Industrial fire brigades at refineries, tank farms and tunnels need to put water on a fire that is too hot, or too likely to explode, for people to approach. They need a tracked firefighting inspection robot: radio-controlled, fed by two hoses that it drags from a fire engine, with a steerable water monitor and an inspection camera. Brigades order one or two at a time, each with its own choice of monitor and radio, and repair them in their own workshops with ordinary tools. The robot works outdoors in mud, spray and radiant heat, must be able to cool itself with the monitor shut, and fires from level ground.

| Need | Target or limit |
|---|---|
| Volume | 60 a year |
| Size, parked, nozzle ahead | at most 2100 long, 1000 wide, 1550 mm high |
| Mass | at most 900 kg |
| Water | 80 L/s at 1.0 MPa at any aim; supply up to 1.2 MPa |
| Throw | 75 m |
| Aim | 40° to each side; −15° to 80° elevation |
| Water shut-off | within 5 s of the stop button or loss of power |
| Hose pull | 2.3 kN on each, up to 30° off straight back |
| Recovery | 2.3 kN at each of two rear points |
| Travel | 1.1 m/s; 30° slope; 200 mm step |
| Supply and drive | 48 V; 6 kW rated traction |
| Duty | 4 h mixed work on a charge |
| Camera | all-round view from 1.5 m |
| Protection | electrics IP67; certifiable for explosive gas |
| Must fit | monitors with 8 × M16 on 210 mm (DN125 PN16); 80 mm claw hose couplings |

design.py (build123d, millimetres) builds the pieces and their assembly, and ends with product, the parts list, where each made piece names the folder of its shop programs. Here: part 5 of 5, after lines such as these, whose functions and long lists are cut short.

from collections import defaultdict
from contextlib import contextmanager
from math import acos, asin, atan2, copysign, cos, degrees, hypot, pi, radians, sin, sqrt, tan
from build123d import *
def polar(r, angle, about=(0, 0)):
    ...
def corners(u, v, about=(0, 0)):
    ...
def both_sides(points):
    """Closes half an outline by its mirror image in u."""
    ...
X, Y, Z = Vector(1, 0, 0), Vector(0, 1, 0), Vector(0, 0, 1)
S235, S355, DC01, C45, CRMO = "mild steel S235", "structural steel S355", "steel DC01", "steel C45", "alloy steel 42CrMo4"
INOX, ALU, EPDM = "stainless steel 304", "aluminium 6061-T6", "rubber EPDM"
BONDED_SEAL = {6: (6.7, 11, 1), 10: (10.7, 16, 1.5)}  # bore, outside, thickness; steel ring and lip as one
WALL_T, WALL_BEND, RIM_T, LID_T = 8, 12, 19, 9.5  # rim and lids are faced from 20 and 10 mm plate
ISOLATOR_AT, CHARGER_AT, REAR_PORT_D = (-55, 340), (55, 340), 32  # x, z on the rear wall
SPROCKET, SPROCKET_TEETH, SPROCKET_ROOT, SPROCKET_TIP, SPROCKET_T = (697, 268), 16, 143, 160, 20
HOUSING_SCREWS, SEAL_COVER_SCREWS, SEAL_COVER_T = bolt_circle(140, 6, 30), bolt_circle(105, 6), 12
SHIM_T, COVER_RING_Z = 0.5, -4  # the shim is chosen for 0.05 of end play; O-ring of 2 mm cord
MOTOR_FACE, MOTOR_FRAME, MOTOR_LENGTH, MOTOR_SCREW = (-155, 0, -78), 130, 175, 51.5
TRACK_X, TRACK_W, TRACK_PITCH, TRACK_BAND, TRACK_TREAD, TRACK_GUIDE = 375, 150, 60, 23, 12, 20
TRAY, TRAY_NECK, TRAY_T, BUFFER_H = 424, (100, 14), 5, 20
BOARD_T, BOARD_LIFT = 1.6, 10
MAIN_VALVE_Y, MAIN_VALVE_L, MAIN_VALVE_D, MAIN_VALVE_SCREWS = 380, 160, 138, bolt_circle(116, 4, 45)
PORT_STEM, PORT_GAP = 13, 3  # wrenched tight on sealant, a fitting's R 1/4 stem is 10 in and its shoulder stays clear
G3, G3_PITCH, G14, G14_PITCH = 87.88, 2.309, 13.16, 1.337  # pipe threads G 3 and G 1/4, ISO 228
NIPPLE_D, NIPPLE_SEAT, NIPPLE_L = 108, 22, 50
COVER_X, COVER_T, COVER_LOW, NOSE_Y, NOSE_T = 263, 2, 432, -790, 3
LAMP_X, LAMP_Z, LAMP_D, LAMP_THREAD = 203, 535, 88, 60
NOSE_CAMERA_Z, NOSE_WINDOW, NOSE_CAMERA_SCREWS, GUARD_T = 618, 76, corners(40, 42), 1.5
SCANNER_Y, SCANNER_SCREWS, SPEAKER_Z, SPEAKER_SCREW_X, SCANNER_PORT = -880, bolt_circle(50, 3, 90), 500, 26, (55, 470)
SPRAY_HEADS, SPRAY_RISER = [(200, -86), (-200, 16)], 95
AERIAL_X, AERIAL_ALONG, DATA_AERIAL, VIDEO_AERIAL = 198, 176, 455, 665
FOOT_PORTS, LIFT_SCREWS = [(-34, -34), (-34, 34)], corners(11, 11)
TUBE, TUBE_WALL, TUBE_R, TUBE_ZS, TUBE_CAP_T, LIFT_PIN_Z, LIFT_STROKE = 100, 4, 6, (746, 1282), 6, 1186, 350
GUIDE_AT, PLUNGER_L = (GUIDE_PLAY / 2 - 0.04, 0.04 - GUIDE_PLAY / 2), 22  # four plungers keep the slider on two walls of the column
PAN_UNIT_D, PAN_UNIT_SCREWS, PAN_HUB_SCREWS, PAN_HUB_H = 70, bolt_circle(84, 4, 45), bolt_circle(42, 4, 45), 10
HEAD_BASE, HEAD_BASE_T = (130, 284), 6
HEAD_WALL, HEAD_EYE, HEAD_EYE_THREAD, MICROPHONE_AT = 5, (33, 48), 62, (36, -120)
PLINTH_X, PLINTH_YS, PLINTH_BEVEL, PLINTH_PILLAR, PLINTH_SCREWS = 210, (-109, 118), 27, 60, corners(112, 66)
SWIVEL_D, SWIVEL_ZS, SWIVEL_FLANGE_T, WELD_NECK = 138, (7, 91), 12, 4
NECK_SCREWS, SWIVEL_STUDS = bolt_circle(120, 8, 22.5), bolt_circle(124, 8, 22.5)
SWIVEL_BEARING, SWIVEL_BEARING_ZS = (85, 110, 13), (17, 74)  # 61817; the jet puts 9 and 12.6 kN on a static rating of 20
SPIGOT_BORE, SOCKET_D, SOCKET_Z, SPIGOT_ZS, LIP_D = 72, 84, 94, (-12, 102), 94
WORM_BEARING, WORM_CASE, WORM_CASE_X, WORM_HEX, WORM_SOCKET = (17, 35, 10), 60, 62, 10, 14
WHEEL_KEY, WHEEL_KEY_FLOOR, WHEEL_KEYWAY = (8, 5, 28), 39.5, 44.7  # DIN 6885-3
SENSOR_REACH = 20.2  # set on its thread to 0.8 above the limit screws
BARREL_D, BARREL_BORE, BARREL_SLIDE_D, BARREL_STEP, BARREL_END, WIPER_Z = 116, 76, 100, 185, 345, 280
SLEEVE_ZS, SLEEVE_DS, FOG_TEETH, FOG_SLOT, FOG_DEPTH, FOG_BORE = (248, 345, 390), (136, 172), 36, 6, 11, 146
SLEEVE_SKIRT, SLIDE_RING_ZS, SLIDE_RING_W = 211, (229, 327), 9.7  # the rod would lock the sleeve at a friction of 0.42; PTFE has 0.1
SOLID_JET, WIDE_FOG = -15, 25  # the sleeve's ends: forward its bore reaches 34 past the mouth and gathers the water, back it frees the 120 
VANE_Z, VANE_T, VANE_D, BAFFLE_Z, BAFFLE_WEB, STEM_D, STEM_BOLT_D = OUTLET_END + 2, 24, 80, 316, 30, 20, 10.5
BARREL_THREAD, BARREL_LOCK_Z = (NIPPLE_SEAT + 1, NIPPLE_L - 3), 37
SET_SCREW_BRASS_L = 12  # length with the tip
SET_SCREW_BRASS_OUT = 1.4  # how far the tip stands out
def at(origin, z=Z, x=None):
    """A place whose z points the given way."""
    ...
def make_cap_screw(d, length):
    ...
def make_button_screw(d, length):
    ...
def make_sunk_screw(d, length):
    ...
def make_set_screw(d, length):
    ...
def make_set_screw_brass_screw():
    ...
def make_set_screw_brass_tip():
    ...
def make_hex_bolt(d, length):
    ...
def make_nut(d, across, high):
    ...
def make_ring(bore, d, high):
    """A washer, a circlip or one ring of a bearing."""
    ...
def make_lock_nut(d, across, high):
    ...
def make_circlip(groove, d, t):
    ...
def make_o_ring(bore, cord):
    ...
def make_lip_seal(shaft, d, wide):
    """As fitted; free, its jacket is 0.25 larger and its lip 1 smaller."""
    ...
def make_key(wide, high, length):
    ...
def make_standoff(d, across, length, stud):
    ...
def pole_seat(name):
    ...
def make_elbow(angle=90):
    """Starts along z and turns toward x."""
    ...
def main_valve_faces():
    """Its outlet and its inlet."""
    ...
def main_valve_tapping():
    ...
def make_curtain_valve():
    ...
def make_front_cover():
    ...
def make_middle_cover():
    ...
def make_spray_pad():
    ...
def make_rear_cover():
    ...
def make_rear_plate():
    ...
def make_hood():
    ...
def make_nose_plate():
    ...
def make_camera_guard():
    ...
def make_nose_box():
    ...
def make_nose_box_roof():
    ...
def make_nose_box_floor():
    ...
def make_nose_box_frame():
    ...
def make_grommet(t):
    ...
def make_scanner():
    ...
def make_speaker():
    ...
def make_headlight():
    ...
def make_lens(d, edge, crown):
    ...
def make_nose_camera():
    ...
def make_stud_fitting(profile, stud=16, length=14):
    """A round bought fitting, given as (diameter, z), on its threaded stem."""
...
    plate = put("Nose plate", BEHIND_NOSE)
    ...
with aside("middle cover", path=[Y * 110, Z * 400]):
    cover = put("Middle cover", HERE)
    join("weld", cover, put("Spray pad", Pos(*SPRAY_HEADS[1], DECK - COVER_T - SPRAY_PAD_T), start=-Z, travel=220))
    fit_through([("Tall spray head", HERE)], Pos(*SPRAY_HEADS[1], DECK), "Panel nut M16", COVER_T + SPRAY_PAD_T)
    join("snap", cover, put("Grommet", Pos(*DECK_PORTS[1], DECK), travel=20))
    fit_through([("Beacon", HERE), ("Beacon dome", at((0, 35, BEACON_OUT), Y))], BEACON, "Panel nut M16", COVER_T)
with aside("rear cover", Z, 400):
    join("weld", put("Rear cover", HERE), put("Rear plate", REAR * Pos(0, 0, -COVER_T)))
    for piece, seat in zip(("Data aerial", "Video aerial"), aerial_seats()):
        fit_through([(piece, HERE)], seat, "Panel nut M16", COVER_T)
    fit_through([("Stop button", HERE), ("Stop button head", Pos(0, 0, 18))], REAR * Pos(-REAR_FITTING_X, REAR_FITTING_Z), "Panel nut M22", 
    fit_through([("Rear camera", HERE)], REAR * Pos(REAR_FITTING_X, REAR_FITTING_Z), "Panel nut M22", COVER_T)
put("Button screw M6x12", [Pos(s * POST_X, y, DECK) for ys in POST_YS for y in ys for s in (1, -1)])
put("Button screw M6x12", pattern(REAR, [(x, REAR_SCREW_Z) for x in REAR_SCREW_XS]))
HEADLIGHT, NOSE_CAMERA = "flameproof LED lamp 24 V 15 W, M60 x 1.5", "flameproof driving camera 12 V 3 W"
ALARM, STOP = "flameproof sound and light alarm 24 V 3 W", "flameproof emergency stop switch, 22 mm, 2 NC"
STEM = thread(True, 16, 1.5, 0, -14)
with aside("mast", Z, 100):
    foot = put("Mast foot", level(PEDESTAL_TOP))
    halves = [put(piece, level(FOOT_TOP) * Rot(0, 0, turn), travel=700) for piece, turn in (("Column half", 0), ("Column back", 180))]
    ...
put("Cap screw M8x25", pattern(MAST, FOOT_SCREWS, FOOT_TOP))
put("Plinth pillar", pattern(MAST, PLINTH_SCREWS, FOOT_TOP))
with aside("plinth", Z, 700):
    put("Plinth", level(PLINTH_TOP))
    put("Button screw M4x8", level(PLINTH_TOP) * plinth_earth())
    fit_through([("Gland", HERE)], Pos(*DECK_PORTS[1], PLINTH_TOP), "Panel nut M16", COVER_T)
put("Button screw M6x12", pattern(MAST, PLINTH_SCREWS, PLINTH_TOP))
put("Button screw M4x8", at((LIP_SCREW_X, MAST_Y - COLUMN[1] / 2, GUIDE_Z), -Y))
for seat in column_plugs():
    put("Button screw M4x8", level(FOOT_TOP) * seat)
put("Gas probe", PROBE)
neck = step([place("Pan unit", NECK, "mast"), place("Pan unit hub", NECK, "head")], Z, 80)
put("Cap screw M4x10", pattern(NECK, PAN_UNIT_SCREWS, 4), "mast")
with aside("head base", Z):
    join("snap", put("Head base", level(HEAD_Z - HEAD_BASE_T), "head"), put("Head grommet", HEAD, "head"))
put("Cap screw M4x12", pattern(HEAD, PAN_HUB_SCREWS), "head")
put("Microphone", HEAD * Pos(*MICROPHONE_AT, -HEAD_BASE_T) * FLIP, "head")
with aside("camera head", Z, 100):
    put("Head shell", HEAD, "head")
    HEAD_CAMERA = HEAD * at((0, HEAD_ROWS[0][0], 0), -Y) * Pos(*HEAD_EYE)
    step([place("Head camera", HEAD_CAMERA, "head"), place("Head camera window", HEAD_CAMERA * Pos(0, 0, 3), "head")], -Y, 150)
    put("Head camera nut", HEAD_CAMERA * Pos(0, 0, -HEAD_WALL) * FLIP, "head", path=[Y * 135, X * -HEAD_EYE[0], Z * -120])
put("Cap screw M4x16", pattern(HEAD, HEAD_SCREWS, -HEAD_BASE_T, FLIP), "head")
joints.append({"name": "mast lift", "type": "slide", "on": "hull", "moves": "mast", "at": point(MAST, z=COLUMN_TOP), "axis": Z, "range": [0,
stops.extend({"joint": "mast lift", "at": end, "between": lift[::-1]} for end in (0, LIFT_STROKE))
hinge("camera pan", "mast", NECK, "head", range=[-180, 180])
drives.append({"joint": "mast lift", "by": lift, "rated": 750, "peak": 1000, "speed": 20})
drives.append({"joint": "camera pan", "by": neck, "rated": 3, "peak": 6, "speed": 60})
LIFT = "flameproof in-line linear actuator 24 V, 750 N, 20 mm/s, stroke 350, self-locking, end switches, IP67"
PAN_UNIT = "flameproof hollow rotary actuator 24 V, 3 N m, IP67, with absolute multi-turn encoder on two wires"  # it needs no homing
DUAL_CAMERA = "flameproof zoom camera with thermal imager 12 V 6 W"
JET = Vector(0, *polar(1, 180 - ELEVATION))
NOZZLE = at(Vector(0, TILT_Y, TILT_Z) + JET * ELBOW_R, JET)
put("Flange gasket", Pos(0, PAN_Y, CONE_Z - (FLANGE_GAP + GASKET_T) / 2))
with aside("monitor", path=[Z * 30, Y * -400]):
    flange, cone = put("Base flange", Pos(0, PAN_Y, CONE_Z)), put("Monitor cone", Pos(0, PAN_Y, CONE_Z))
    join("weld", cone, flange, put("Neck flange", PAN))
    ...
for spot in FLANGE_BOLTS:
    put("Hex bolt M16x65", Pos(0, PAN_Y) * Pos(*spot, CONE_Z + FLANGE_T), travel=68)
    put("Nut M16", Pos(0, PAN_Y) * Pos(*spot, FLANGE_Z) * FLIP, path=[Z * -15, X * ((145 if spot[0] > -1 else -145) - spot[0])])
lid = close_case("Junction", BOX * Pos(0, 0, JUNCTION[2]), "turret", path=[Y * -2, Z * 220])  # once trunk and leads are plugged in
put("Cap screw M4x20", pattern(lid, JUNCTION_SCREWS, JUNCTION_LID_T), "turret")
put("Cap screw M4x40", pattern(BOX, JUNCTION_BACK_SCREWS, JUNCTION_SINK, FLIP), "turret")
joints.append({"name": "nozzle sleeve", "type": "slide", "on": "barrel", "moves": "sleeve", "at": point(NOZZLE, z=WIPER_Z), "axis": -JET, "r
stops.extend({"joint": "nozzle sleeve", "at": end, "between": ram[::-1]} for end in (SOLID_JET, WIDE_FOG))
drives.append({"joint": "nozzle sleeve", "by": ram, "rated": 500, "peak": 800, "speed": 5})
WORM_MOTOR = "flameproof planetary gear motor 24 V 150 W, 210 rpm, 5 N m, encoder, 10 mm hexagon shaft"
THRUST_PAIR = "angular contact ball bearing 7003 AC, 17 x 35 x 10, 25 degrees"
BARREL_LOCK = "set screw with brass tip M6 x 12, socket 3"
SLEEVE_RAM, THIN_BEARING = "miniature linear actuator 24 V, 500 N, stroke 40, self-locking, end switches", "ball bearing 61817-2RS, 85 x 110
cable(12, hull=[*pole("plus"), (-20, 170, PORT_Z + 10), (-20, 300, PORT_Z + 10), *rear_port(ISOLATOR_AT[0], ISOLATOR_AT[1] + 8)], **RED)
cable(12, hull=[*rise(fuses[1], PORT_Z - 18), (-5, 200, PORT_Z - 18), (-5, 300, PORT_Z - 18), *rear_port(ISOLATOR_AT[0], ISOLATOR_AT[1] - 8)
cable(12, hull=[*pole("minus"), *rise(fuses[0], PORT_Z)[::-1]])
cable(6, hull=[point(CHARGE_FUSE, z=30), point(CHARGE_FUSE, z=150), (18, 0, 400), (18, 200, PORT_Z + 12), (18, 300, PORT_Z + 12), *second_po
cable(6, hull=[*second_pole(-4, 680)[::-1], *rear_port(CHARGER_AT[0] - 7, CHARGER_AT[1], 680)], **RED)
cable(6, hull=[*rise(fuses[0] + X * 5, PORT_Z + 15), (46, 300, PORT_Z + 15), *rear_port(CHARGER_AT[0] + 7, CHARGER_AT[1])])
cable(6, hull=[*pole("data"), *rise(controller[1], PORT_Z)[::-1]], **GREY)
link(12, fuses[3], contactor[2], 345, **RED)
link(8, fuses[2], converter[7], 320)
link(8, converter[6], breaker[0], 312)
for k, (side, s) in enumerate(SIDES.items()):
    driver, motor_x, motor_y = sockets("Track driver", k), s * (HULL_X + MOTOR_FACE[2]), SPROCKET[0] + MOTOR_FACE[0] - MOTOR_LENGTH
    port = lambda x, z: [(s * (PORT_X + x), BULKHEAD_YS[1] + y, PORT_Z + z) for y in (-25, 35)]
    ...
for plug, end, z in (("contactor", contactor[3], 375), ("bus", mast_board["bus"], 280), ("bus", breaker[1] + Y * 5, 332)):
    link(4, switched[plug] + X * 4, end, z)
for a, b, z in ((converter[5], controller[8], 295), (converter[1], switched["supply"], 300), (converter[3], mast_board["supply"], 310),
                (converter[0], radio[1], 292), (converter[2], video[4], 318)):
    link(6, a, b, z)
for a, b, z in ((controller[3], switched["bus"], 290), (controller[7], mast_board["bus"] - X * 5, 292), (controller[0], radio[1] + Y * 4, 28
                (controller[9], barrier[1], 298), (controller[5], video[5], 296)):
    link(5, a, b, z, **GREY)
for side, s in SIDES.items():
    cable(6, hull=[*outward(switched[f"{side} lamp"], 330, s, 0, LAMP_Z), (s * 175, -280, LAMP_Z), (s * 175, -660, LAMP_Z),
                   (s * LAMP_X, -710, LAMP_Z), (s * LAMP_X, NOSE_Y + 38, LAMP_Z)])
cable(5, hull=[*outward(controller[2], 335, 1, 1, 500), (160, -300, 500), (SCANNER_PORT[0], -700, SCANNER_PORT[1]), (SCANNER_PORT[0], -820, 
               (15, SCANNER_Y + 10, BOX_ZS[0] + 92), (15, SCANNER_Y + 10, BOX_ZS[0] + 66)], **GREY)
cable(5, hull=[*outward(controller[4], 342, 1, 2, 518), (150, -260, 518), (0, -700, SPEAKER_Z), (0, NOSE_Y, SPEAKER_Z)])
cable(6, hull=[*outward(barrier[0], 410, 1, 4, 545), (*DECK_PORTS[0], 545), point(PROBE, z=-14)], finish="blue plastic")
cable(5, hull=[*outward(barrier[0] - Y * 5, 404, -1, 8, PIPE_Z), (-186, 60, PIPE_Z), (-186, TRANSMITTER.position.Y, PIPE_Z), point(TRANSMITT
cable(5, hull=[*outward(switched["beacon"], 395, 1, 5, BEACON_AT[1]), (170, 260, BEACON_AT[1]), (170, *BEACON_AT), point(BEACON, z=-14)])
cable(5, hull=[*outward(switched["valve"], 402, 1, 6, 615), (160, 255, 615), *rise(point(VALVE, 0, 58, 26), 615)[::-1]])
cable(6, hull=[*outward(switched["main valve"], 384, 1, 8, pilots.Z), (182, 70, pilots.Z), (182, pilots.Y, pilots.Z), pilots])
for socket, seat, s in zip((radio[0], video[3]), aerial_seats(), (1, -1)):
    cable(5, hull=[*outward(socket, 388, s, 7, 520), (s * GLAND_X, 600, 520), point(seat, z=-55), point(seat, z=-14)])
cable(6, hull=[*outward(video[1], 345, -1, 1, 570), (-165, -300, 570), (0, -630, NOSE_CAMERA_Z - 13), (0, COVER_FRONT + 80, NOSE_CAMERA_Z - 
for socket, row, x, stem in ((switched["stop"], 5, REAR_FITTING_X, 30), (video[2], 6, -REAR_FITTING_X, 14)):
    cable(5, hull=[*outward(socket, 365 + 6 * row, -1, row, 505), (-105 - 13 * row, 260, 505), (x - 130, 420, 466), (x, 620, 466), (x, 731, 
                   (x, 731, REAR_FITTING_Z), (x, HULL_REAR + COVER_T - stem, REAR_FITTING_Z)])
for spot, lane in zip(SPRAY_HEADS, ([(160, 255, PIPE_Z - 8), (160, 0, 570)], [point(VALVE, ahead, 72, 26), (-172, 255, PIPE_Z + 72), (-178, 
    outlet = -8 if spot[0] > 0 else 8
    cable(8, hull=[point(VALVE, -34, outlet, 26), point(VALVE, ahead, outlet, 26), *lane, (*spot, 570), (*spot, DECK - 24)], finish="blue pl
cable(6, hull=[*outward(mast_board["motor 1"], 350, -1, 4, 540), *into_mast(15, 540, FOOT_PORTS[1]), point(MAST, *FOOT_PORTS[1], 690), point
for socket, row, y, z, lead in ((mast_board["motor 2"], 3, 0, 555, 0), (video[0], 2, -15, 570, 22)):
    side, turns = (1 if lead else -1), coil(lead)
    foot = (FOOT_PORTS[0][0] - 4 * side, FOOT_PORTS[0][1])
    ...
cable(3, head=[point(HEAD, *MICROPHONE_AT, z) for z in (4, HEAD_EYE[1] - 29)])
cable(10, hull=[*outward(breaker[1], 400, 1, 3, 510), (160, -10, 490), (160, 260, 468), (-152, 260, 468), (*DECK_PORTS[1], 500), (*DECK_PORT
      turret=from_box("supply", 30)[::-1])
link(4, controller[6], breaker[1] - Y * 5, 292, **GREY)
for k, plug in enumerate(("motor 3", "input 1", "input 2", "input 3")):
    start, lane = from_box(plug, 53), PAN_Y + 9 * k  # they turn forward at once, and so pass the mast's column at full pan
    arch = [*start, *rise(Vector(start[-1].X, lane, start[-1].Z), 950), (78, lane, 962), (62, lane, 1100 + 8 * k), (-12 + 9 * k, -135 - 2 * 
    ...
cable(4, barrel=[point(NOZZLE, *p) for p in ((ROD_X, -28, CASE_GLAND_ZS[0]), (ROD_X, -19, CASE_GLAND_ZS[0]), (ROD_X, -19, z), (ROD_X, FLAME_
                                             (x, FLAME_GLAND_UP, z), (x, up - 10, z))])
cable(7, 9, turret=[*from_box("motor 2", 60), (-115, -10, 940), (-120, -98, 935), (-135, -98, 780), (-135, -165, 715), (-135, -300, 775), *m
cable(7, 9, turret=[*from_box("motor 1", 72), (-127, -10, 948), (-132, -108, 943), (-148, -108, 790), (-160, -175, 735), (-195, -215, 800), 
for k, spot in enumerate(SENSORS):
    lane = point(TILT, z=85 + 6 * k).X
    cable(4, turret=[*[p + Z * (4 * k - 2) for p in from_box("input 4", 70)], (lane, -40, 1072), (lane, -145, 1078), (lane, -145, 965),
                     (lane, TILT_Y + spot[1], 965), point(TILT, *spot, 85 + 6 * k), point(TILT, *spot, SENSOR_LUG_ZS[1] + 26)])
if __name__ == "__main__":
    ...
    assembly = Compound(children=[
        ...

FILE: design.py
        *copies("Pressure transmitter", make_hex_fitting([(20, 10), (20, 54), (12, 60)], G14, PORT_STEM, 22)),  # Pressure transmitter
        *copies("Curtain valve", make_curtain_valve()),  # Curtain valve
        *copies("Front cover", make_front_cover()),  # Front cover
        *copies("Middle cover", make_middle_cover()),  # Middle cover
        *copies("Spray pad", make_spray_pad()),  # Spray pad
        *copies("Rear cover", make_rear_cover()),  # Rear cover
        *copies("Rear plate", make_rear_plate()),  # Rear plate
        *copies("Hood", make_hood()),  # Hood
        *copies("Nose plate", make_nose_plate()),  # Nose plate
        *copies("Camera guard", make_camera_guard()),  # Camera guard
        *copies("Nose box", make_nose_box()),  # Nose box
        *copies("Nose box roof", make_nose_box_roof()),  # Nose box roof
        *copies("Nose box floor", make_nose_box_floor()),  # Nose box floor
        *copies("Nose box frame", make_nose_box_frame()),  # Nose box frame
        *copies("Nose grommet", make_grommet(NOSE_T)),  # Nose grommet
        *copies("Grommet", make_grommet(COVER_T)),  # Grommet
        *copies("Head grommet", make_grommet(HEAD_BASE_T)),  # Head grommet
        *copies("Scanner", make_scanner()),  # Scanner
        *copies("Speaker", make_speaker()),  # Speaker
        *copies("Headlight", make_headlight()),  # Headlight
        *copies("Headlight lens", make_lens(LAMP_D - 16, 5, 5)),  # Headlight lens
        *copies("Headlight nut", make_nut(LAMP_THREAD, 70, 8)),  # Headlight nut
        *copies("Nose camera", make_nose_camera()),  # Nose camera
        *copies("Nose camera window", make_lens(58, 4, 1)),  # Nose camera window
        *copies("Rear camera", make_stud_fitting([(44, 0), (44, 48, 2), (32, 48), (30, 44)], 22)),  # Rear camera
        *copies("Stop button", make_stud_fitting([(44, 0), (44, 2), (30, 2), (30, 18)], 22, 30)),  # Stop button
        *copies("Stop button head", make_lens(40, 9, 6)),  # Stop button head
        *copies("Spray head", make_spray_head()),  # Spray head
        *copies("Tall spray head", make_spray_head(SPRAY_RISER)),  # Tall spray head
        *copies("Beacon", make_beacon()),  # Beacon
        *copies("Beacon dome", make_lens(34, 16, 14)),  # Beacon dome
        *copies("Data aerial", make_aerial(DATA_AERIAL, [375])),  # Data aerial
        *copies("Video aerial", make_aerial(VIDEO_AERIAL, [185, 410])),  # Video aerial
        *copies("Panel nut M16", make_nut(16, 20, 4)),  # Panel nut M16
        *copies("Panel nut M22", make_nut(22, 27, 5)),  # Panel nut M22
        *copies("Mast foot", make_mast_foot()),  # Mast foot
        *copies("Column half", make_column_half()),  # Column half
        *copies("Column back", make_column_back()),  # Column back
        *copies("Mast guide", make_mast_guide()),  # Mast guide
        *copies("Mast slider", make_mast_slider()),  # Mast slider
        *copies("Mast tube", make_mast_tube()),  # Mast tube
        *copies("Tube cap", make_tube_cap()),  # Tube cap
        *copies("Head base", make_head_base()),  # Head base
        *copies("Head shell", make_head_shell()),  # Head shell
        *copies("Plinth", make_plinth()),  # Plinth
        *copies("Probe post", make_probe_post()),  # Probe post
        *copies("Probe cap", make_probe_cap()),  # Probe cap
        *copies("Lift actuator", make_lift_actuator()),  # Lift actuator
        *copies("Lift rod", make_lift_rod()),  # Lift rod
        *copies("Lift pin", make_spring_pin(10, TUBE)),  # Lift pin
        *copies("Spring plunger", make_plunger()),  # Spring plunger
        *copies("Pan unit", make_pan_unit()),  # Pan unit
        *copies("Pan unit hub", make_pan_unit_hub()),  # Pan unit hub
        *copies("Head camera", make_head_camera()),  # Head camera
        *copies("Head camera window", make_lens(66, 3, 3)),  # Head camera window
        *copies("Head camera nut", make_ring(HEAD_EYE_THREAD, 72, 6)),  # Head camera nut
        *copies("Microphone", make_stud_fitting([(42, 0), (42, 10), (34, 22), (18, 28)], length=10)),  # Microphone
        *copies("Gas probe", make_stud_fitting([(26, 0), (26, 6), (18, 6), (18, 26), (44, 28), (44, 80), (38, 82), (38, 100), (62, 100), (62, 135, 3)])),  # Gas probe
        *copies("Plinth pillar", make_standoff(6, 10, PLINTH_PILLAR, 10)),  # Plinth pillar
        *copies("Monitor cone", make_monitor_cone()),  # Monitor cone
        *copies("Neck flange", make_neck_flange()),  # Neck flange
        *copies("Swivel flange", make_swivel_flange()),  # Swivel flange
        *copies("Spigot", make_spigot()),  # Spigot
        *copies("Swivel housing", make_swivel_housing()),  # Swivel housing
        *copies("Worm wheel", make_worm_wheel()),  # Worm wheel
        *copies("Worm", make_worm()),  # Worm
        *copies("Worm cover", make_worm_cover()),  # Worm cover
        *copies("Cross pipe", make_cross_pipe()),  # Cross pipe
        *copies("Junction box", make_junction_box()),  # Junction box
        *copies("Junction lid", make_junction_lid()),  # Junction lid
        *copies("Junction gasket", make_junction_gasket()),  # Junction gasket
        *copies("Junction bracket", make_junction_bracket()),  # Junction bracket
        *copies("Outlet nipple", make_outlet_nipple()),  # Outlet nipple
        *copies("Nozzle barrel", make_nozzle_barrel()),  # Nozzle barrel
        *copies("Nozzle sleeve", make_nozzle_sleeve()),  # Nozzle sleeve
        *copies("Vane ring", make_vane_ring()),  # Vane ring
        *copies("Baffle stem", make_baffle_stem()),  # Baffle stem
        *copies("Baffle", make_baffle()),  # Baffle
        *copies("Saddle", make_saddle()),  # Saddle
        *copies("Actuator case", make_actuator_case()),  # Actuator case
        *copies("Actuator lid", make_actuator_lid()),  # Actuator lid
        *copies("Actuator gasket", make_actuator_gasket()),  # Actuator gasket
        *copies("Sleeve lug", make_sleeve_lug()),  # Sleeve lug
        *copies("Sensor bracket", make_sensor_bracket()),  # Sensor bracket
        *copies("Return bend", make_elbow(180)),  # Return bend
        *copies("Swivel bearing inner", make_ring(SWIVEL_BEARING[0], 96, SWIVEL_BEARING[2])),  # Swivel bearing inner
        *copies("Swivel bearing outer", make_ring(96.1, *SWIVEL_BEARING[1:])),  # Swivel bearing outer
        *copies("Worm bearing inner", make_worm_bearing_inner()),  # Worm bearing inner
        *copies("Worm bearing outer", make_worm_bearing_outer()),  # Worm bearing outer
        *copies("Worm shim", make_ring(25, WORM_BEARING[1] - 0.1, SHIM_T)),  # Worm shim
        *copies("Swivel circlip", make_circlip(81.5, 95, 3)),  # Swivel circlip
        *copies("Wheel key", make_key(*WHEEL_KEY)),  # Wheel key
        *copies("Water O-ring", make_o_ring(SOCKET_D - 5, 3)),  # Water O-ring
        *copies("Dust O-ring", make_o_ring(LIP_D - 5, 3)),  # Dust O-ring
        *copies("Sleeve O-ring", make_o_ring(BARREL_SLIDE_D - 5, 3)),  # Sleeve O-ring
        *copies("Slide ring", make_circlip(BARREL_SLIDE_D - 5, BARREL_SLIDE_D - 0.08, SLIDE_RING_W)),  # Slide ring
        *copies("Worm seal", make_lip_seal(12, 22, 7)),  # Worm seal
        *copies("Worm motor", make_worm_motor()),  # Worm motor
        *copies("Worm motor shaft", make_worm_motor_shaft()),  # Worm motor shaft
        *copies("Hand knob", make_hand_knob()),  # Hand knob
        *copies("Knob pin", make_spring_pin(4, 24)),  # Knob pin
        *copies("Proximity switch", make_proximity_switch()),  # Proximity switch
        *copies("Stud M6x35", make_stud(6, 35)),  # Stud M6x35
        *copies("Lock nut M6", make_lock_nut(6, 10, 5.2)),  # Lock nut M6
        *copies("Nut M16", make_nut(16, 24, 14.8)),  # Nut M16
        *copies("Sleeve actuator", make_sleeve_actuator()),  # Sleeve actuator
        *copies("Sleeve rod", make_sleeve_rod()),  # Sleeve rod
        *copies("Barrel lock screw", make_set_screw_brass_screw()),  # Barrel lock screw
        *copies("Barrel lock tip", make_set_screw_brass_tip()),  # Barrel lock tip
        *copies("Bonded seal M6", make_ring(*BONDED_SEAL[6])),  # Bonded seal M6
        *copies("Actuator nut", make_nut(20, 36, 8)),  # Actuator nut
        *copies("Grease nipple", make_hex_fitting([(5, 3), (4.5, 6), (6.5, 7.5), (6.5, 8.5), (4, 10.5)], 6, 5.5, 7)),  # Grease nipple
        *copies("Pressure gauge", make_hex_fitting([(14, 8), (14, 34), (34, 36), (34, 56, 1)], 10, 10, 16)),  # Pressure gauge
        *copies("Flame sensor", make_stud_fitting([(42, 0), (42, 30), (34, 62), (20, 78)], length=10)),  # Flame sensor
        *copies("Button screw M4x8", make_button_screw(4, 8)),  # Button screw M4x8
        *copies("Button screw M4x12", make_button_screw(4, 12)),  # Button screw M4x12
        *copies("Button screw M5x12", make_button_screw(5, 12)),  # Button screw M5x12
        *copies("Button screw M6x12", make_button_screw(6, 12)),  # Button screw M6x12
        *copies("Button screw M6x16", make_button_screw(6, 16)),  # Button screw M6x16
        *copies("Button screw M8x20", make_button_screw(8, 20)),  # Button screw M8x20
        *copies("Cap screw M3x6", make_cap_screw(3, 6)),  # Cap screw M3x6
        *copies("Cap screw M4x8", make_cap_screw(4, 8)),  # Cap screw M4x8
        *copies("Cap screw M4x10", make_cap_screw(4, 10)),  # Cap screw M4x10
        *copies("Cap screw M4x12", make_cap_screw(4, 12)),  # Cap screw M4x12
        *copies("Cap screw M4x16", make_cap_screw(4, 16)),  # Cap screw M4x16
        *copies("Cap screw M4x20", make_cap_screw(4, 20)),  # Cap screw M4x20
        *copies("Cap screw M4x40", make_cap_screw(4, 40)),  # Cap screw M4x40
        *copies("Cap screw M5x10", make_cap_screw(5, 10)),  # Cap screw M5x10
        *copies("Cap screw M5x14", make_cap_screw(5, 14)),  # Cap screw M5x14
        *copies("Cap screw M5x20", make_cap_screw(5, 20)),  # Cap screw M5x20
        *copies("Cap screw M5x55", make_cap_screw(5, 55)),  # Cap screw M5x55
        *copies("Cap screw M6x12", make_cap_screw(6, 12)),  # Cap screw M6x12
        *copies("Cap screw M6x16", make_cap_screw(6, 16)),  # Cap screw M6x16
        *copies("Cap screw M6x25", make_cap_screw(6, 25)),  # Cap screw M6x25
        *copies("Cap screw M6x55", make_cap_screw(6, 55)),  # Cap screw M6x55
        *copies("Cap screw M8x20", make_cap_screw(8, 20)),  # Cap screw M8x20
        *copies("Cap screw M8x25", make_cap_screw(8, 25)),  # Cap screw M8x25
        *copies("Cap screw M8x30", make_cap_screw(8, 30)),  # Cap screw M8x30
        *copies("Cap screw M8x40", make_cap_screw(8, 40)),  # Cap screw M8x40
        *copies("Cap screw M10x25", make_cap_screw(10, 25)),  # Cap screw M10x25
        *copies("Cap screw M10x30", make_cap_screw(10, 30)),  # Cap screw M10x30
        *copies("Cap screw M10x40", make_cap_screw(10, 40)),  # Cap screw M10x40
        *copies("Cap screw M10x50", make_cap_screw(10, 50)),  # Cap screw M10x50
        *copies("Cap screw M12x90", make_cap_screw(12, 90)),  # Cap screw M12x90
        *copies("Cap screw M12x140", make_cap_screw(12, 140)),  # Cap screw M12x140
        *copies("Hex bolt M10x35", make_hex_bolt(10, 35)),  # Hex bolt M10x35
        *copies("Hex bolt M10x90", make_hex_bolt(10, 90)),  # Hex bolt M10x90
        *copies("Hex bolt M16x45", make_hex_bolt(16, 45)),  # Hex bolt M16x45

        *copies("Hex bolt M16x65", make_hex_bolt(16, 65)),  # Hex bolt M16x65
        *copies("Hex bolt M16x110", make_hex_bolt(16, 110)),  # Hex bolt M16x110
        *copies("Set screw M6x20", make_set_screw(6, 20)),  # Set screw M6x20
        *copies("Sunk screw M6x30", make_sunk_screw(6, 30)),  # Sunk screw M6x30
    ])

    RUN = 600
    TURNS = degrees(RUN / (SPROCKET_TEETH * TRACK_PITCH / (2 * pi)))
    product = {
        "name": "Tracked firefighting and inspection robot",
        "yearly": 60,
        "pieces": {
            "Hull belly": made("hull_belly", S235, BLACK),
            "Hull side": made("hull_side", S235, BLACK),
            "Hull rim": made("hull_rim", S235, BLACK),
            "Bulkhead": made("bulkhead", S235, BLACK),
            "Tow eye": made("tow_eye", S235, BLACK),
            "Battery rail": made("battery_rail", S235, BLACK),
            "Ballast rib": made("ballast_rib", S235, BLACK),
            "Ballast plate": made("ballast_plate", S235, BLACK),
            "Tray pad": made("tray_pad", S235, BLACK),
            "Hull standoff": made("hull_standoff", S355, BLACK),
            "Bearing housing": made("bearing_housing", C45, BLACK),
            "Seal cover": made("seal_cover", ALU, ANODISED),
            "Drive shaft": made("drive_shaft", CRMO, ZINC),
            "Sprocket hub": made("sprocket_hub", C45, BLACK),
            "Sprocket": made("sprocket", "wear steel 450 HB", BLACK),
            "End plate": made("end_plate", S355, BLACK),
            "Taper cup": bought(TAPER, "bearing steel 100Cr6", "ground steel", 180),
            "Taper cone": bought(TAPER, "bearing steel 100Cr6", "ground steel", 360),
            "Bearing shim": bought("shim ring 70 x 90 x 0.5, steel, DIN 988", "steel", "steel", 10),
            "Cover O-ring": {"bought": "ORING 87x2", "material": "rubber NBR"},
            "Housing O-ring": {"bought": "ORING 108x5", "material": "rubber NBR"},
            "Bonded seal M10": bought("bonded seal M10, 10.7 x 16 x 1.5, nitrile, 400 bar", ZINC, ZINC, 1),
            "Axle seal": bought("rotary shaft seal 50 x 72 x 8, type AS, nbr", "rubber", "black rubber", 37),
            "Drive key": bought("parallel key DIN6885 A 14 x 9 x 50, steel C45", C45, "steel", 46),
            "Reducer key": bought("parallel key DIN6885 A 14 x 9 x 100, steel C45", C45, "steel", 96),
            "Dowel 8x32": {"bought": "ISO2338 8x32"},
            "Dowel 8x20": {"bought": "ISO2338 8x20"},
            "Reducer case": bought(REDUCER, "aluminium and steel", "grey paint", 11500, *tapped(HOUSING_SCREWS, 10, 1.5, -WALL_T, -30), *tapped(corners(MOTOR_SCREW, MOTOR_SCREW), 8, 1.25, 0, -22, at(MOTOR_FACE, -X))),
            "Reducer output": bought(REDUCER, "steel", "steel", 2400),
            "Reducer input": bought(REDUCER, "steel", "steel", 1600),
            "Track motor stator": bought(TRACK_MOTOR, "aluminium, steel and copper", "black paint", 8000),
            "Track motor rotor": bought(TRACK_MOTOR, "steel", "steel", 3800),
            "Track motor brake": bought(TRACK_MOTOR, "steel", ZINC, 2600),
            "Track motor encoder": bought(TRACK_MOTOR, "aluminium", "red paint", 200),
            "Side plate": made("side_plate", S355, BLACK),
            "Inner plate": made("inner_plate", S355, BLACK),
            "Pivot pin": made("pivot_pin", CRMO, ZINC),
            "Swing arm": made("swing_arm", S355, BLACK),
            "Front arm": made("front_arm", S355, BLACK),
            "Arm boss": made("arm_boss", S355, BLACK),
            "Road axle": made("road_axle", CRMO, ZINC),
            "Roller axle": made("roller_axle", CRMO, ZINC),
            "Axle spacer": made("axle_spacer", ALU, ANODISED),
            "Eye sleeve": made("eye_sleeve", CRMO, ZINC),
            "Road disc": made("road_disc", ALU, ANODISED),
            "Roller disc": made("roller_disc", ALU, ANODISED),
            "Idler disc": made("idler_disc", ALU, ANODISED),
            "Hub cap": made("hub_cap", ALU, ANODISED),
            "Idler yoke": made("idler_yoke", ALU, ANODISED),
            "Nut block": made("nut_block", S235, ZINC),
            "Arm bush": bought("flanged sintered bush 25 x 32 x 20, flange 39 x 3.5", "sintered bronze", "bronze", 50),
            "Shock bush": bought("wrapped dry plain bush ISO 3547, 10 x 12 x 20, bronze-backed, PTFE-lined", "bronze", "bronze", 5.6),
            "Wheel bearing inner": bought(HUB_BEARING, "bearing steel 100Cr6", "ground steel", 50),
            "Wheel bearing outer": bought(HUB_BEARING, "bearing steel 100Cr6", "ground steel", 110),
            "Wheel circlip": bought("external circlip DIN 471 for a 20 shaft", "spring steel", "blackened steel", 1.3),
            "Axle washer": bought("hardened thick washer DIN 6340 for M8, 23 x 4, zinc steel", "steel", ZINC, 11),
            "Shock body": bought(SHOCK, "aluminium", "chrome", 160),
            "Shock rod": bought(SHOCK, "steel", "chrome", 235, FORK_THREAD),
            "Shock spring": bought(SHOCK, "spring steel", "chrome", 220),
            "Shock buffer": bought(SHOCK, "polyurethane rubber, 95 Shore A", "black rubber", 15),
            "Firm shock body": bought(FIRM_SHOCK, "aluminium", "chrome", 160),
            "Firm shock rod": bought(FIRM_SHOCK, "steel", "chrome", 235, FORK_THREAD),
            "Firm shock spring": bought(FIRM_SHOCK, "spring steel", "chrome", 235),
            "Firm shock buffer": bought(FIRM_SHOCK, "polyurethane rubber, 95 Shore A", "black rubber", 15),
            "Shock pin": bought("fitted shoulder bolt ISO 7379, 10 f9 x 30, thread M8, zinc flake", "alloy steel", ZINC, 33, thread(True, 8, 1.25, -30, -43)),
            "Thin nut M16": fastener("ISO4035 M16"),
            "Lock nut M10": fastener("ISO7040 M10"),
            "Washer M8": fastener("ISO7089 M8"),
            "Washer M10": fastener("ISO7089 M10"),
            "Track": bought("rubber track 150 x 60 x 64, steel inserts, aramid cord, flame-retardant", "rubber", "black rubber", 30000),
            "End lid": made("end_lid", S235, BLACK),
            "Middle lid": made("middle_lid", S235, BLACK),
            "Lid boss": made("lid_boss", S235, BLACK),
            "Lid gasket": made("lid_gasket", EPDM, "black rubber"),
            "Cover post": made("cover_post", S235, BLACK),
            "Stud M8x25": fastener("ROD M8x25"),
            "Tray": made("tray", ALU, "aluminium"),
            "Switch board": made("switch_board", "FR4", "green"),
            "Motor board": made("motor_board", "FR4", "green"),
            "Battery": bought("lithium battery 48 V 100 Ah in a flameproof box with lifting bails, with 300 A BMS protection and thermistor", "steel and cells", "#2d4f8a paint", 55000,
                              thread(False, 8, 1.25, 0, -12, frame=pole_seat("charge"))),
            "Charge fuse": bought("battery terminal fuse 58 V 25 A in its holder, M8 stud", "plastic and copper", "red plastic", 40, thread(True, 8, 1.25, 0, -10)),
            "Isolator": bought("two-pole battery isolator switch 48 V 300 A, flameproof, IP67", "brass", "red paint", 600, thread(True, REAR_PORT_D, 1.5, 0, -45)),
            "Charging socket": bought("charging socket 54.6 V 20 A, flameproof, IP67", "brass", "nickel-plated", 450, thread(True, REAR_PORT_D, 1.5, 0, -45)),
            "Panel nut M32": bought("brass locknut M32 x 1.5", "brass", "nickel-plated", 30, thread(False, REAR_PORT_D, 1.5, 0, 6)),
            "Port O-ring": {"bought": "ORING 40x3", "material": EPDM},
            "Tray buffer": bought("anti-vibration mount 25 x 20, M6 stud and M6 hole", "steel, bonded to rubber", "black rubber", 28, thread(True, 6, 1, 0, -15), thread(False, 6, 1, BUFFER_H, BUFFER_H - 9)),
            "Track driver": bought("brushless servo driver 48 V, 80 A rated, 160 A peak, CAN", "aluminium", ANODISED, 1200),
            "Contactor": bought("DC contactor 48 V 350 A with precharge, coil 24 V", "plastic and copper", "grey plastic", 480),
            "Fuse block": bought("fuse block 58 V, 250 A and 30 A", "plastic and copper", "red plastic", 150),
            "Safety barrier": bought("intrinsic safety barrier, two channels, 24 V", "plastic", "blue plastic", 120),
            "Converter": bought("DC-DC converter 1020 W, 48 V to 24 V 40 A and 12 V 5 A", "aluminium", "aluminium", 700),
            "Circuit breaker": bought("electronic circuit breaker 24 V 20 A, limits at 25 A, trips in 50 ms, remote reset", "plastic", "grey plastic", 90),
            "Main controller": bought("vehicle controller 24 V with two isolated CAN ports, each terminated with 120 ohm, short-proof sensor feeds, attitude sensor and audio amplifier", "aluminium", "grey paint", 700),
            "Data radio": bought("data radio 433 MHz 12 V 1 W", "aluminium", "aluminium", 150),
            "Video unit": bought("four-channel video encoder and radio 12 V 10 W, short-proof camera feeds", "aluminium", "aluminium", 280),
            "Board standoff": bought("brass spacer M3 x 10, male-female", "brass", "brass", 2, thread(True, 3, 0.5, 0, -5), thread(False, 3, 0.5, BOARD_LIFT, BOARD_LIFT - 6)),
            "Weld stud M6x12": bought("weld stud ISO 13918 PT M6 x 12", "mild steel", "steel", 3, thread(True, 6, 1, 0, -11)),
            "Gland": bought("flameproof cable gland M16 x 1.5 with its seal, cable 4 to 10, IP68", "brass", "black paint", 32, thread(True, 16, 1.5, 0, -8)),
            "Breather": bought("flameproof membrane breather M16 x 1.5 with its seal, IP67", INOX, "stainless steel", 30, thread(True, 16, 1.5, 0, -9)),
            "Pedestal": made("pedestal", INOX, "stainless steel"),
            "Pedestal web": made("pedestal_web", INOX, "stainless steel"),
            "Riser doubler": made("riser_doubler", INOX, "stainless steel"),
            "Nut bar": made("nut_bar", INOX, "stainless steel"),
            "Riser": made("riser", INOX, CHAMPAGNE),
            "Deck collar": made("deck_collar", INOX, CHAMPAGNE),
            "Base flange": made("base_flange", INOX, CHAMPAGNE),
            "Feed pipe": made("feed_pipe", INOX, "stainless steel"),
            "Inlet pipe": made("inlet_pipe", INOX, "stainless steel"),
            "Pipe socket": made("pipe_socket", INOX, "stainless steel"),
            "Valve flange": made("valve_flange", INOX, "stainless steel"),
            "Inlet nipple": made("inlet_nipple", INOX, "stainless steel"),
            "Inlet foot": made("inlet_foot", INOX, "stainless steel"),
            "Inlet shim": made("inlet_shim", INOX, "stainless steel"),
            "Flange gasket": made("flange_gasket", EPDM, "black rubber"),
            "Pipe gasket": made("pipe_gasket", EPDM, "black rubber"),
            "Elbow": bought("butt-weld elbow 90 deg, short radius, 3 inch Sch 40S, ASME B16.9", INOX, CHAMPAGNE, 1360),
            "Tee": bought("butt-weld equal tee, 3 inch Sch 40S, ASME B16.9", INOX, "stainless steel", 2350),
            "Hose inlet": bought("hose inlet G 3 with check valve and 80 mm claw coupling, 16 bar", "aluminium", ANODISED, 2200, thread(False, G3, G3_PITCH, 0, 30)),
            "Main valve": bought(REDUCING_VALVE, INOX, "stainless steel", 9300, *[t for face in main_valve_faces() for t in tapped(MAIN_VALVE_SCREWS, 10, 1.5, 0, -22, face)],
                                 thread(False, G14, G14_PITCH, 0, -14, frame=main_valve_tapping())),
            "Valve O-ring": {"bought": "ORING 85x3", "material": EPDM},
            "Drain valve": bought("automatic drain valve R 1/4, shuts above 0.5 bar, 16 bar", "brass", "brass", 45, thread(True, G14, G14_PITCH, 0, -PORT_STEM)),
            "Pressure transmitter": bought("intrinsically safe pressure transmitter 16 bar, R 1/4, 24 V, 4 to 20 mA, IP67", INOX, "stainless steel", 90, thread(True, G14, G14_PITCH, 0, -PORT_STEM)),
            "Curtain valve": bought("normally open water solenoid valve with strainer and Ex mb coil, R 1/4, two outlets, 16 bar, 24 V 8 W", "brass", "brass", 480, thread(True, G14, G14_PITCH, 4, 4 - PORT_STEM)),
            "Front cover": made("front_cover", DC01, GOLD),
            "Middle cover": made("middle_cover", DC01, GOLD),
            "Spray pad": made("spray_pad", S235, GOLD),
            "Rear cover": made("rear_cover", DC01, GOLD),
            "Rear plate": made("rear_plate", DC01, GOLD),
            "Hood": made("hood", DC01, GOLD),
            "Nose plate": made("nose_plate", DC01, GOLD),
            "Camera guard": made("camera_guard", INOX, "stainless steel"),
            "Nose box": made("nose_box", DC01, GOLD),
            "Nose box roof": made("nose_box_roof", DC01, GOLD),
            "Nose box floor": made("nose_box_floor", DC01, GOLD),
            "Nose box frame": made("nose_box_frame", S235, GOLD),
            "Nose grommet": bought("cable grommet for a 20 mm hole in 3 mm sheet", EPDM, "black rubber", 2),
            "Grommet": bought("cable grommet for a 20 mm hole in 2 mm sheet", EPDM, "black rubber", 2),
            "Head grommet": bought("cable grommet for a 20 mm hole in 6 mm plate", EPDM, "black rubber", 3),
            "Scanner": bought("flameproof laser obstacle scanner 12 V 4 W, IP67", "aluminium", ANODISED, 520, *tapped(SCANNER_SCREWS, 4, 0.7, 0, 9)),
            "Speaker": bought("encapsulated Ex mb horn loudspeaker 8 ohm 10 W", "plastic", "black plastic", 220, *tapped(both_sides([(SPEAKER_SCREW_X, 0)]), 4, 0.7, 0, 8)),
            "Headlight": bought(HEADLIGHT, "aluminium", "chrome", 380, thread(True, LAMP_THREAD, 1.5, 0, -38)),
            "Headlight lens": bought(HEADLIGHT, "glass", "white plastic", 70),
            "Headlight nut": bought("locknut M60 x 1.5", "aluminium", "aluminium", 30, thread(False, LAMP_THREAD, 1.5, 0, 8)),
            "Nose camera": bought(NOSE_CAMERA, "aluminium", ANODISED, 650, *tapped(NOSE_CAMERA_SCREWS, 4, 0.7, 0, -8)),
            "Nose camera window": bought(NOSE_CAMERA, "glass", "#141820 plastic", 30),
            "Rear camera": bought("flameproof rear camera 12 V 2 W", "aluminium", ANODISED, 180, thread(True, 22, 1.5, 0, -14)),
            "Stop button": bought(STOP, "plastic", "yellow plastic", 50, thread(True, 22, 1.5, 0, -30)),
            "Stop button head": bought(STOP, "plastic", "red plastic", 14),
            "Spray head": bought("water curtain spray head, M16 bulkhead stem", INOX, "#7f8fb0 paint", 420, thread(True, 16, 1.5, 0, -24)),
            "Tall spray head": bought("water curtain spray head on a riser, M16 bulkhead stem", INOX, "#7f8fb0 paint", 580, thread(True, 16, 1.5, 0, -24)),
            "Beacon": bought(ALARM, INOX, "chrome", 420, STEM),
            "Beacon dome": bought(ALARM, "PC", "red plastic", 15),
            "Data aerial": bought("whip aerial 433 MHz on a sealed swivel mount", "steel", "dark grey paint", 160, STEM),
            "Video aerial": bought("whip aerial 580 MHz on a sealed swivel mount", "steel", "dark grey paint", 200, STEM),
            "Panel nut M16": bought("brass locknut M16 x 1.5", "brass", "nickel-plated", 5, thread(False, 16, 1.5, 0, 4)),
            "Panel nut M22": bought("brass locknut M22 x 1.5", "brass", "nickel-plated", 10, thread(False, 22, 1.5, 0, 5)),
            "Mast foot": made("mast_foot", S235, GOLD),
            "Column half": made("column_half", DC01, GOLD),
            "Column back": made("column_back", DC01, GOLD),
            "Mast guide": made("mast_guide", "acetal (POM)", "black plastic"),
            "Mast slider": made("mast_slider", "acetal (POM)", "black plastic"),
            "Mast tube": made("mast_tube", "aluminium 6063-T6", "anodised aluminium"),
            "Tube cap": made("tube_cap", ALU, "anodised aluminium"),
            "Head base": made("head_base", ALU, ANODISED),
            "Head shell": made("head_shell", "aluminium A356", GOLD),
            "Plinth": made("plinth", DC01, GOLD),
            "Probe post": made("probe_post", S235, GOLD),
            "Probe cap": made("probe_cap", S235, GOLD),
            "Lift actuator": bought(LIFT, "aluminium", "aluminium", 1500, *tapped(LIFT_SCREWS, 5, 0.8, 0, 12)),
            "Lift rod": bought(LIFT, INOX, "stainless steel", 450),
            "Lift pin": bought("slotted spring pin ISO 8752 10 x 100, heavy duty", "stainless spring steel", "stainless steel", 37),
            "Spring plunger": bought("spring plunger M8 x 22, acetal pin, slots at the nose, 10 to 38 N", "stainless steel", "stainless steel", 6, thread(True, 8, 1.25, 0.5, 0.5 - PLUNGER_L)),
            "Pan unit": bought(PAN_UNIT, "aluminium", ANODISED, 520),
            "Pan unit hub": bought(PAN_UNIT, "aluminium", ANODISED, 140, *tapped(PAN_HUB_SCREWS, 4, 0.7, PAN_HUB_H, PAN_HUB_H - 9)),
            "Head camera": bought(DUAL_CAMERA, "aluminium", "chrome", 850, thread(True, HEAD_EYE_THREAD, 1, 0, -18)),
            "Head camera window": bought(DUAL_CAMERA, "glass", "#141820 plastic", 40),
            "Head camera nut": bought("slotted ring nut M62 x 1", "aluminium", "aluminium", 17, thread(False, HEAD_EYE_THREAD, 1, 0, 6)),
            "Microphone": bought("encapsulated Ex mb microphone and infrared thermometer 12 V", "plastic", "black plastic", 60, thread(True, 16, 1.5, 0, -10)),
            "Gas probe": bought("intrinsically safe eight-gas, temperature and humidity probe", "plastic", "black plastic", 420, STEM),
            "Plinth pillar": bought("steel spacer M6 x 60, male-female", "steel", ZINC, 40, thread(True, 6, 1, 0, -10), thread(False, 6, 1, PLINTH_PILLAR, PLINTH_PILLAR - 12)),
            "Monitor cone": made("monitor_cone", INOX, CHAMPAGNE),
            "Neck flange": made("neck_flange", INOX, CHAMPAGNE),
            "Swivel flange": made("swivel_flange", INOX, CHAMPAGNE),
            "Spigot": made("spigot", INOX, "stainless steel"),
            "Swivel housing": made("swivel_housing", ALU, CHAMPAGNE, threads=tapped(SWIVEL_STUDS, 6, 1, SWIVEL_ZS[1], SWIVEL_ZS[1] - 15)),
            "Worm wheel": made("worm_wheel", "phosphor bronze", "bronze"),
            "Worm": made("worm", "stainless steel 420", "stainless steel"),
            "Worm cover": made("worm_cover", ALU, ANODISED),
            "Cross pipe": made("cross_pipe", INOX, CHAMPAGNE),
            "Junction box": made("junction_box", ALU, ANODISED),
            "Junction lid": made("junction_lid", ALU, ANODISED),
            "Junction gasket": made("junction_gasket", EPDM, "black rubber"),
            "Junction bracket": made("junction_bracket", S355, BLACK),
            "Outlet nipple": made("outlet_nipple", INOX, CHAMPAGNE, threads=[thread(True, G3, G3_PITCH, NIPPLE_SEAT + 5, NIPPLE_L)]),
            "Nozzle barrel": made("nozzle_barrel", ALU, ANODISED, threads=[thread(False, G3, G3_PITCH, *BARREL_THREAD)]),
            "Nozzle sleeve": made("nozzle_sleeve", ALU, ANODISED),
            "Vane ring": made("vane_ring", INOX, "stainless steel"),
            "Baffle stem": made("baffle_stem", INOX, "stainless steel"),
            "Baffle": made("baffle", ALU, ANODISED),
            "Saddle": made("saddle", ALU, ANODISED),
            "Actuator case": made("actuator_case", ALU, ANODISED),
            "Actuator lid": made("actuator_lid", ALU, ANODISED),
            "Actuator gasket": made("actuator_gasket", EPDM, "black rubber"),
            "Sleeve lug": made("sleeve_lug", ALU, "#b0202a paint"),
            "Sensor bracket": made("sensor_bracket", DC01, BLACK),
            "Return bend": bought("butt-weld return 180 deg, short radius, 3 inch Sch 40S, ASME B16.9", INOX, CHAMPAGNE, 2720),
            "Swivel bearing inner": bought(THIN_BEARING, "bearing steel 100Cr6", "ground steel", 110),
            "Swivel bearing outer": bought(THIN_BEARING, "bearing steel 100Cr6", "ground steel", 160),
            "Worm bearing inner": bought(THRUST_PAIR, "bearing steel 100Cr6", "ground steel", 12),
            "Worm bearing outer": bought(THRUST_PAIR, "bearing steel 100Cr6", "ground steel", 25),
            "Worm shim": bought("shim ring 25 x 35 x 0.5, steel, DIN 988", "steel", "steel", 1.8),
            "Swivel circlip": bought("external circlip DIN 471 for an 85 shaft", "spring steel", "blackened steel", 36),
            "Wheel key": bought("low parallel key DIN 6885-3 A 8 x 5 x 28", "stainless steel 316", "stainless steel", 8),
            "Water O-ring": {"bought": "ORING 79x3", "material": EPDM},
            "Dust O-ring": {"bought": "ORING 89x3", "material": "rubber NBR"},
            "Sleeve O-ring": {"bought": "ORING 95x3", "material": "rubber NBR"},  # it lies in the sleeve's grease
            "Slide ring": bought("guide tape 9.7 x 2.5, PTFE with bronze, ISO 10766", "PTFE", "#6b5236 plastic", 22),
            "Worm seal": bought("radial lip seal 12 x 22 x 7, NBR", "rubber", "black rubber", 4),
            "Worm motor": bought(WORM_MOTOR, "steel and aluminium", "black paint", 2100),
            "Worm motor shaft": bought(WORM_MOTOR, "steel", "steel", 85),
            "Hand knob": bought("lobed hand knob 52, bore 12, cross-drilled", "bakelite", "black plastic", 50),
            "Knob pin": bought("slotted spring pin ISO 8752 4 x 24, heavy duty", "stainless spring steel", "stainless steel", 1.4),
            "Proximity switch": bought("inductive proximity sensor M8 x 1, 24 V, range 2 mm on all metals (factor 1), Ex mb, with locknut", "brass", "nickel-plated", 18, thread(True, 8, 1, 0, -SENSOR_REACH)),
            "Stud M6x35": fastener("ROD M6x35"),
            "Lock nut M6": fastener("ISO7040 M6"),
            "Nut M16": fastener("ISO4032 M16"),
            "Sleeve actuator": bought(SLEEVE_RAM, "aluminium", "aluminium", 330, thread(True, 20, 1, 0, 21)),
            "Sleeve rod": bought(SLEEVE_RAM, INOX, "stainless steel", 50, thread(False, 6, 1, 50, 36)),
            "Barrel lock screw": bought(BARREL_LOCK, "steel, 45H", "blackened steel", 1.58, thread(True, 6, 1, SET_SCREW_BRASS_OUT, SET_SCREW_BRASS_L)),
            "Barrel lock tip": bought(BARREL_LOCK, "brass", "brass", 0.157),
            "Bonded seal M6": bought("bonded seal M6, 6.7 x 11 x 1, nitrile, 400 bar", ZINC, ZINC, 0.35),
            "Actuator nut": bought("sealing nut M20 x 1", INOX, "chrome", 50, thread(False, 20, 1, 0, 8)),
            "Grease nipple": bought("grease nipple DIN 71412 A, M6 x 1", INOX, "stainless steel", 3, thread(True, 6, 1, 0, -5.5)),
            "Pressure gauge": bought("miniature pressure gauge 25 bar, back entry M10 x 1", INOX, "dark grey paint", 70, thread(True, 10, 1, 0, -10)),
            "Flame sensor": bought("flameproof ultraviolet flame sensor 24 V, M16 stem", "aluminium", "#39405e paint", 160, thread(True, 16, 1.5, 0, -10)),
            "Button screw M4x8": fastener("ISO7380 M4x8"),
            "Button screw M4x12": fastener("ISO7380 M4x12"),
            "Button screw M5x12": fastener("ISO7380 M5x12"),
            "Button screw M6x12": fastener("ISO7380 M6x12"),
            "Button screw M6x16": fastener("ISO7380 M6x16"),
            "Button screw M8x20": fastener("ISO7380 M8x20"),
            "Cap screw M3x6": fastener("ISO4762 M3x6"),
            "Cap screw M4x8": fastener("ISO4762 M4x8"),
            "Cap screw M4x10": fastener("ISO4762 M4x10"),
            "Cap screw M4x12": fastener("ISO4762 M4x12"),
            "Cap screw M4x16": fastener("ISO4762 M4x16"),
            "Cap screw M4x20": fastener("ISO4762 M4x20"),
            "Cap screw M4x40": fastener("ISO4762 M4x40"),
            "Cap screw M5x10": fastener("ISO4762 M5x10"),
            "Cap screw M5x14": fastener("ISO4762 M5x14"),
            "Cap screw M5x20": fastener("ISO4762 M5x20"),
            "Cap screw M5x55": fastener("ISO4762 M5x55"),
            "Cap screw M6x12": fastener("ISO4762 M6x12"),
            "Cap screw M6x16": fastener("ISO4762 M6x16"),
            "Cap screw M6x25": fastener("ISO4762 M6x25"),
            "Cap screw M6x55": fastener("ISO4762 M6x55"),
            "Cap screw M8x20": fastener("ISO4762 M8x20"),
            "Cap screw M8x25": fastener("ISO4762 M8x25"),
            "Cap screw M8x30": fastener("ISO4762 M8x30"),
            "Cap screw M8x40": fastener("ISO4762 M8x40"),
            "Cap screw M10x25": fastener("ISO4762 M10x25"),
            "Cap screw M10x30": fastener("ISO4762 M10x30"),
            "Cap screw M10x40": fastener("ISO4762 M10x40"),
            "Cap screw M10x50": fastener("ISO4762 M10x50"),
            "Cap screw M12x90": fastener("ISO4762 M12x90"),
            "Cap screw M12x140": fastener("ISO4762 M12x140"),
            "Hex bolt M10x35": fastener("ISO4017 M10x35"),
            "Hex bolt M10x90": fastener("ISO4017 M10x90"),
            "Hex bolt M16x45": fastener("ISO4017 M16x45"),
            "Hex bolt M16x65": fastener("ISO4017 M16x65"),
            "Hex bolt M16x110": fastener("ISO4017 M16x110"),
            "Set screw M6x20": fastener("ISO4026 M6x20"),
            "Sunk screw M6x30": fastener("ISO10642 M6x30"),
        },
        "bodies": bodies, "joins": joins, "joints": joints, "stops": stops, "loops": loops, "couples": couples,
        "springs": springs, "bends": bends, "drives": drives, "order": order,

        # Rails  48 V: battery (100 Ah, 300 A) - isolator - fuse block; 250 A on through the contactor to both track drivers, 30 A to the converter
        #        Charge, 20 A on 4 mm2: socket - the isolator's second pole - 25 A fuse on the battery's charge pole; back by the fuse block's minus bar
        #        24 V 40 A, trimmed to 23 V for the H-bridges: converter - controller, switch board (blade fuse 10 A), mast board (20 A), and the circuit
        #        breaker of the monitor's trunk (2.5 mm2). It holds a short to 25 A, so the rail stays up; the trunk has a CAN port of its own
        #        12 V 5 A: converter - data radio, video unit, which feeds the three cameras; the controller feeds scanner, speaker and barrier
        # Both CAN buses have 120 ohm at each end: in the controller's port and on a motor board. Track drivers and switch board hang on short stubs
        # Track motors (75 A, 120 A peak) and their encoders: a track driver each, 35 mm2 supply, 3 x 16 mm2 phase cable, encoder cable, CAN
        # Track brakes (0.8 A), contactor coil, lamps, beacon, curtain valve, the main valve's two solenoids (0.33 A): short-proof outputs of the
        #        switch board. Each of its leads that leaves the hull, the stop button's too, has a self-resetting fuse, and so has each encoder of a motor board
        # Stop button: in series with the feed of contactor coil, brakes and main valve, which shuts off the monitor; the cooling spray runs on.
        #        The motor boards lose their enable lines, each of which leaves the switch board through a resistor
        # Pressure switch on the main valve's outlet: also in the brakes' feed, by cores in the valve's own lead. While the monitor fires, the tracks stay braked
        # Mast lift (end switches), camera pan (absolute encoder): motor 1 and 2 of the mast board, the pan by a coiled cable in the mast
        # Monitor pan, tilt (6 A, measured and held to 8 A, with encoders), nozzle sleeve: motor 1 to 3 of the board in the junction box
        # Flame sensor and four proximity switches: its inputs 1 to 4. Gas probe and pressure transmitter: controller, behind the safety barrier
        # There is no fan. Over the 5 h of a charge about 150 W leave through the hull's 2.8 m2 of steel. At rated load each track driver gives
        #        110 W to the hull's floor and runs about 50 K above it; a charge then lasts 40 minutes, which warm hull and drives by about 20 K
        "cables": cables,
        "tolerances": {"together": [["Bearing housing", "Hull side"]]},  # the final drives' dowel holes
        "tools": [{"on": "Nozzle sleeve-1", "at": point(NOZZLE, z=SLEEVE_ZS[2]), "payload_kg": 2}],  # the water in the barrel; the jet's reaction passes through both axes
        "spec": {"size": [900, 1900, 1426], "grams": 882000, "volts": 48, "watts": 6000, "ip": 67,  # covers, mast and head drain
                 # The lids close on faced steel; hull and boxes are sealed, but not sized for an explosion inside
                 "mates": [["Base flange-1", "PCD 210"]],
                 # The jet pushes back with 3.6 kN a MPa, and the weight restores 4.9 kN m with its ballast. Whatever the pump gives, the main valve holds the monitor to 0.6 MPa:
                 # 2.7 kN m at worst, at -18 degrees. Its second solenoid gives 1.0 MPa and 80 L/s from 16 degrees up (2.9 kN m); the nozzle comes down again
                 # only when the transmitter reads the low pressure. The hull then pitches by less than 4 degrees. Stop button, loss of power or of the bus,
                 # a pressure above the setting or 6 degrees of pitch under the jet shut the valve.
                 "loads": [{"on": "Nozzle barrel-1", "newtons": 3600, "way": -JET, "at": point(NOZZLE, z=BARREL_END)},  # the jet's reaction
                           *[{"on": f"Tow eye-{k}", "newtons": 2300, "way": Y} for k in (1, 2)], {"in": "Feed pipe-1", "bar": 12},
                           *[{"on": f"Hose inlet-{k}", "newtons": 2300, "way": (*polar(1, 60), 0), "at": point(inlet, z=180)} for k, inlet in enumerate(inlets, 1)]],  # hoses, in a turn
                 "flows": [{"of": "water", "bar": 12, "in": point(inlet, z=100), "out": point(NOZZLE, 25, 0, BAFFLE_Z - 10), "bore": 18}
                           for inlet in inlets]},  # the bore is a ball that passes the vanes; the waterway is 72 and wider
        "rolls": {"along": [0, -1, 0], "wheels": []},
        "show": [{"move": {"roll": RUN, "left track": TURNS, "right track": TURNS}, "seconds": 2},
                 {"move": {"mast lift": LIFT_STROKE, "camera pan": 40, "monitor tilt": 45, "nozzle sleeve": SOLID_JET}, "seconds": 1.5},
                 {"move": {"monitor pan": 40}, "seconds": 1},
                 {"move": {"monitor pan": -40, "camera pan": -40, "monitor tilt": 20, "nozzle sleeve": WIDE_FOG}, "seconds": 1.5},
                 {"move": {"monitor pan": 0, "camera pan": 0, "monitor tilt": 0, "nozzle sleeve": 0, "mast lift": 0}, "seconds": 1.5}],
    }
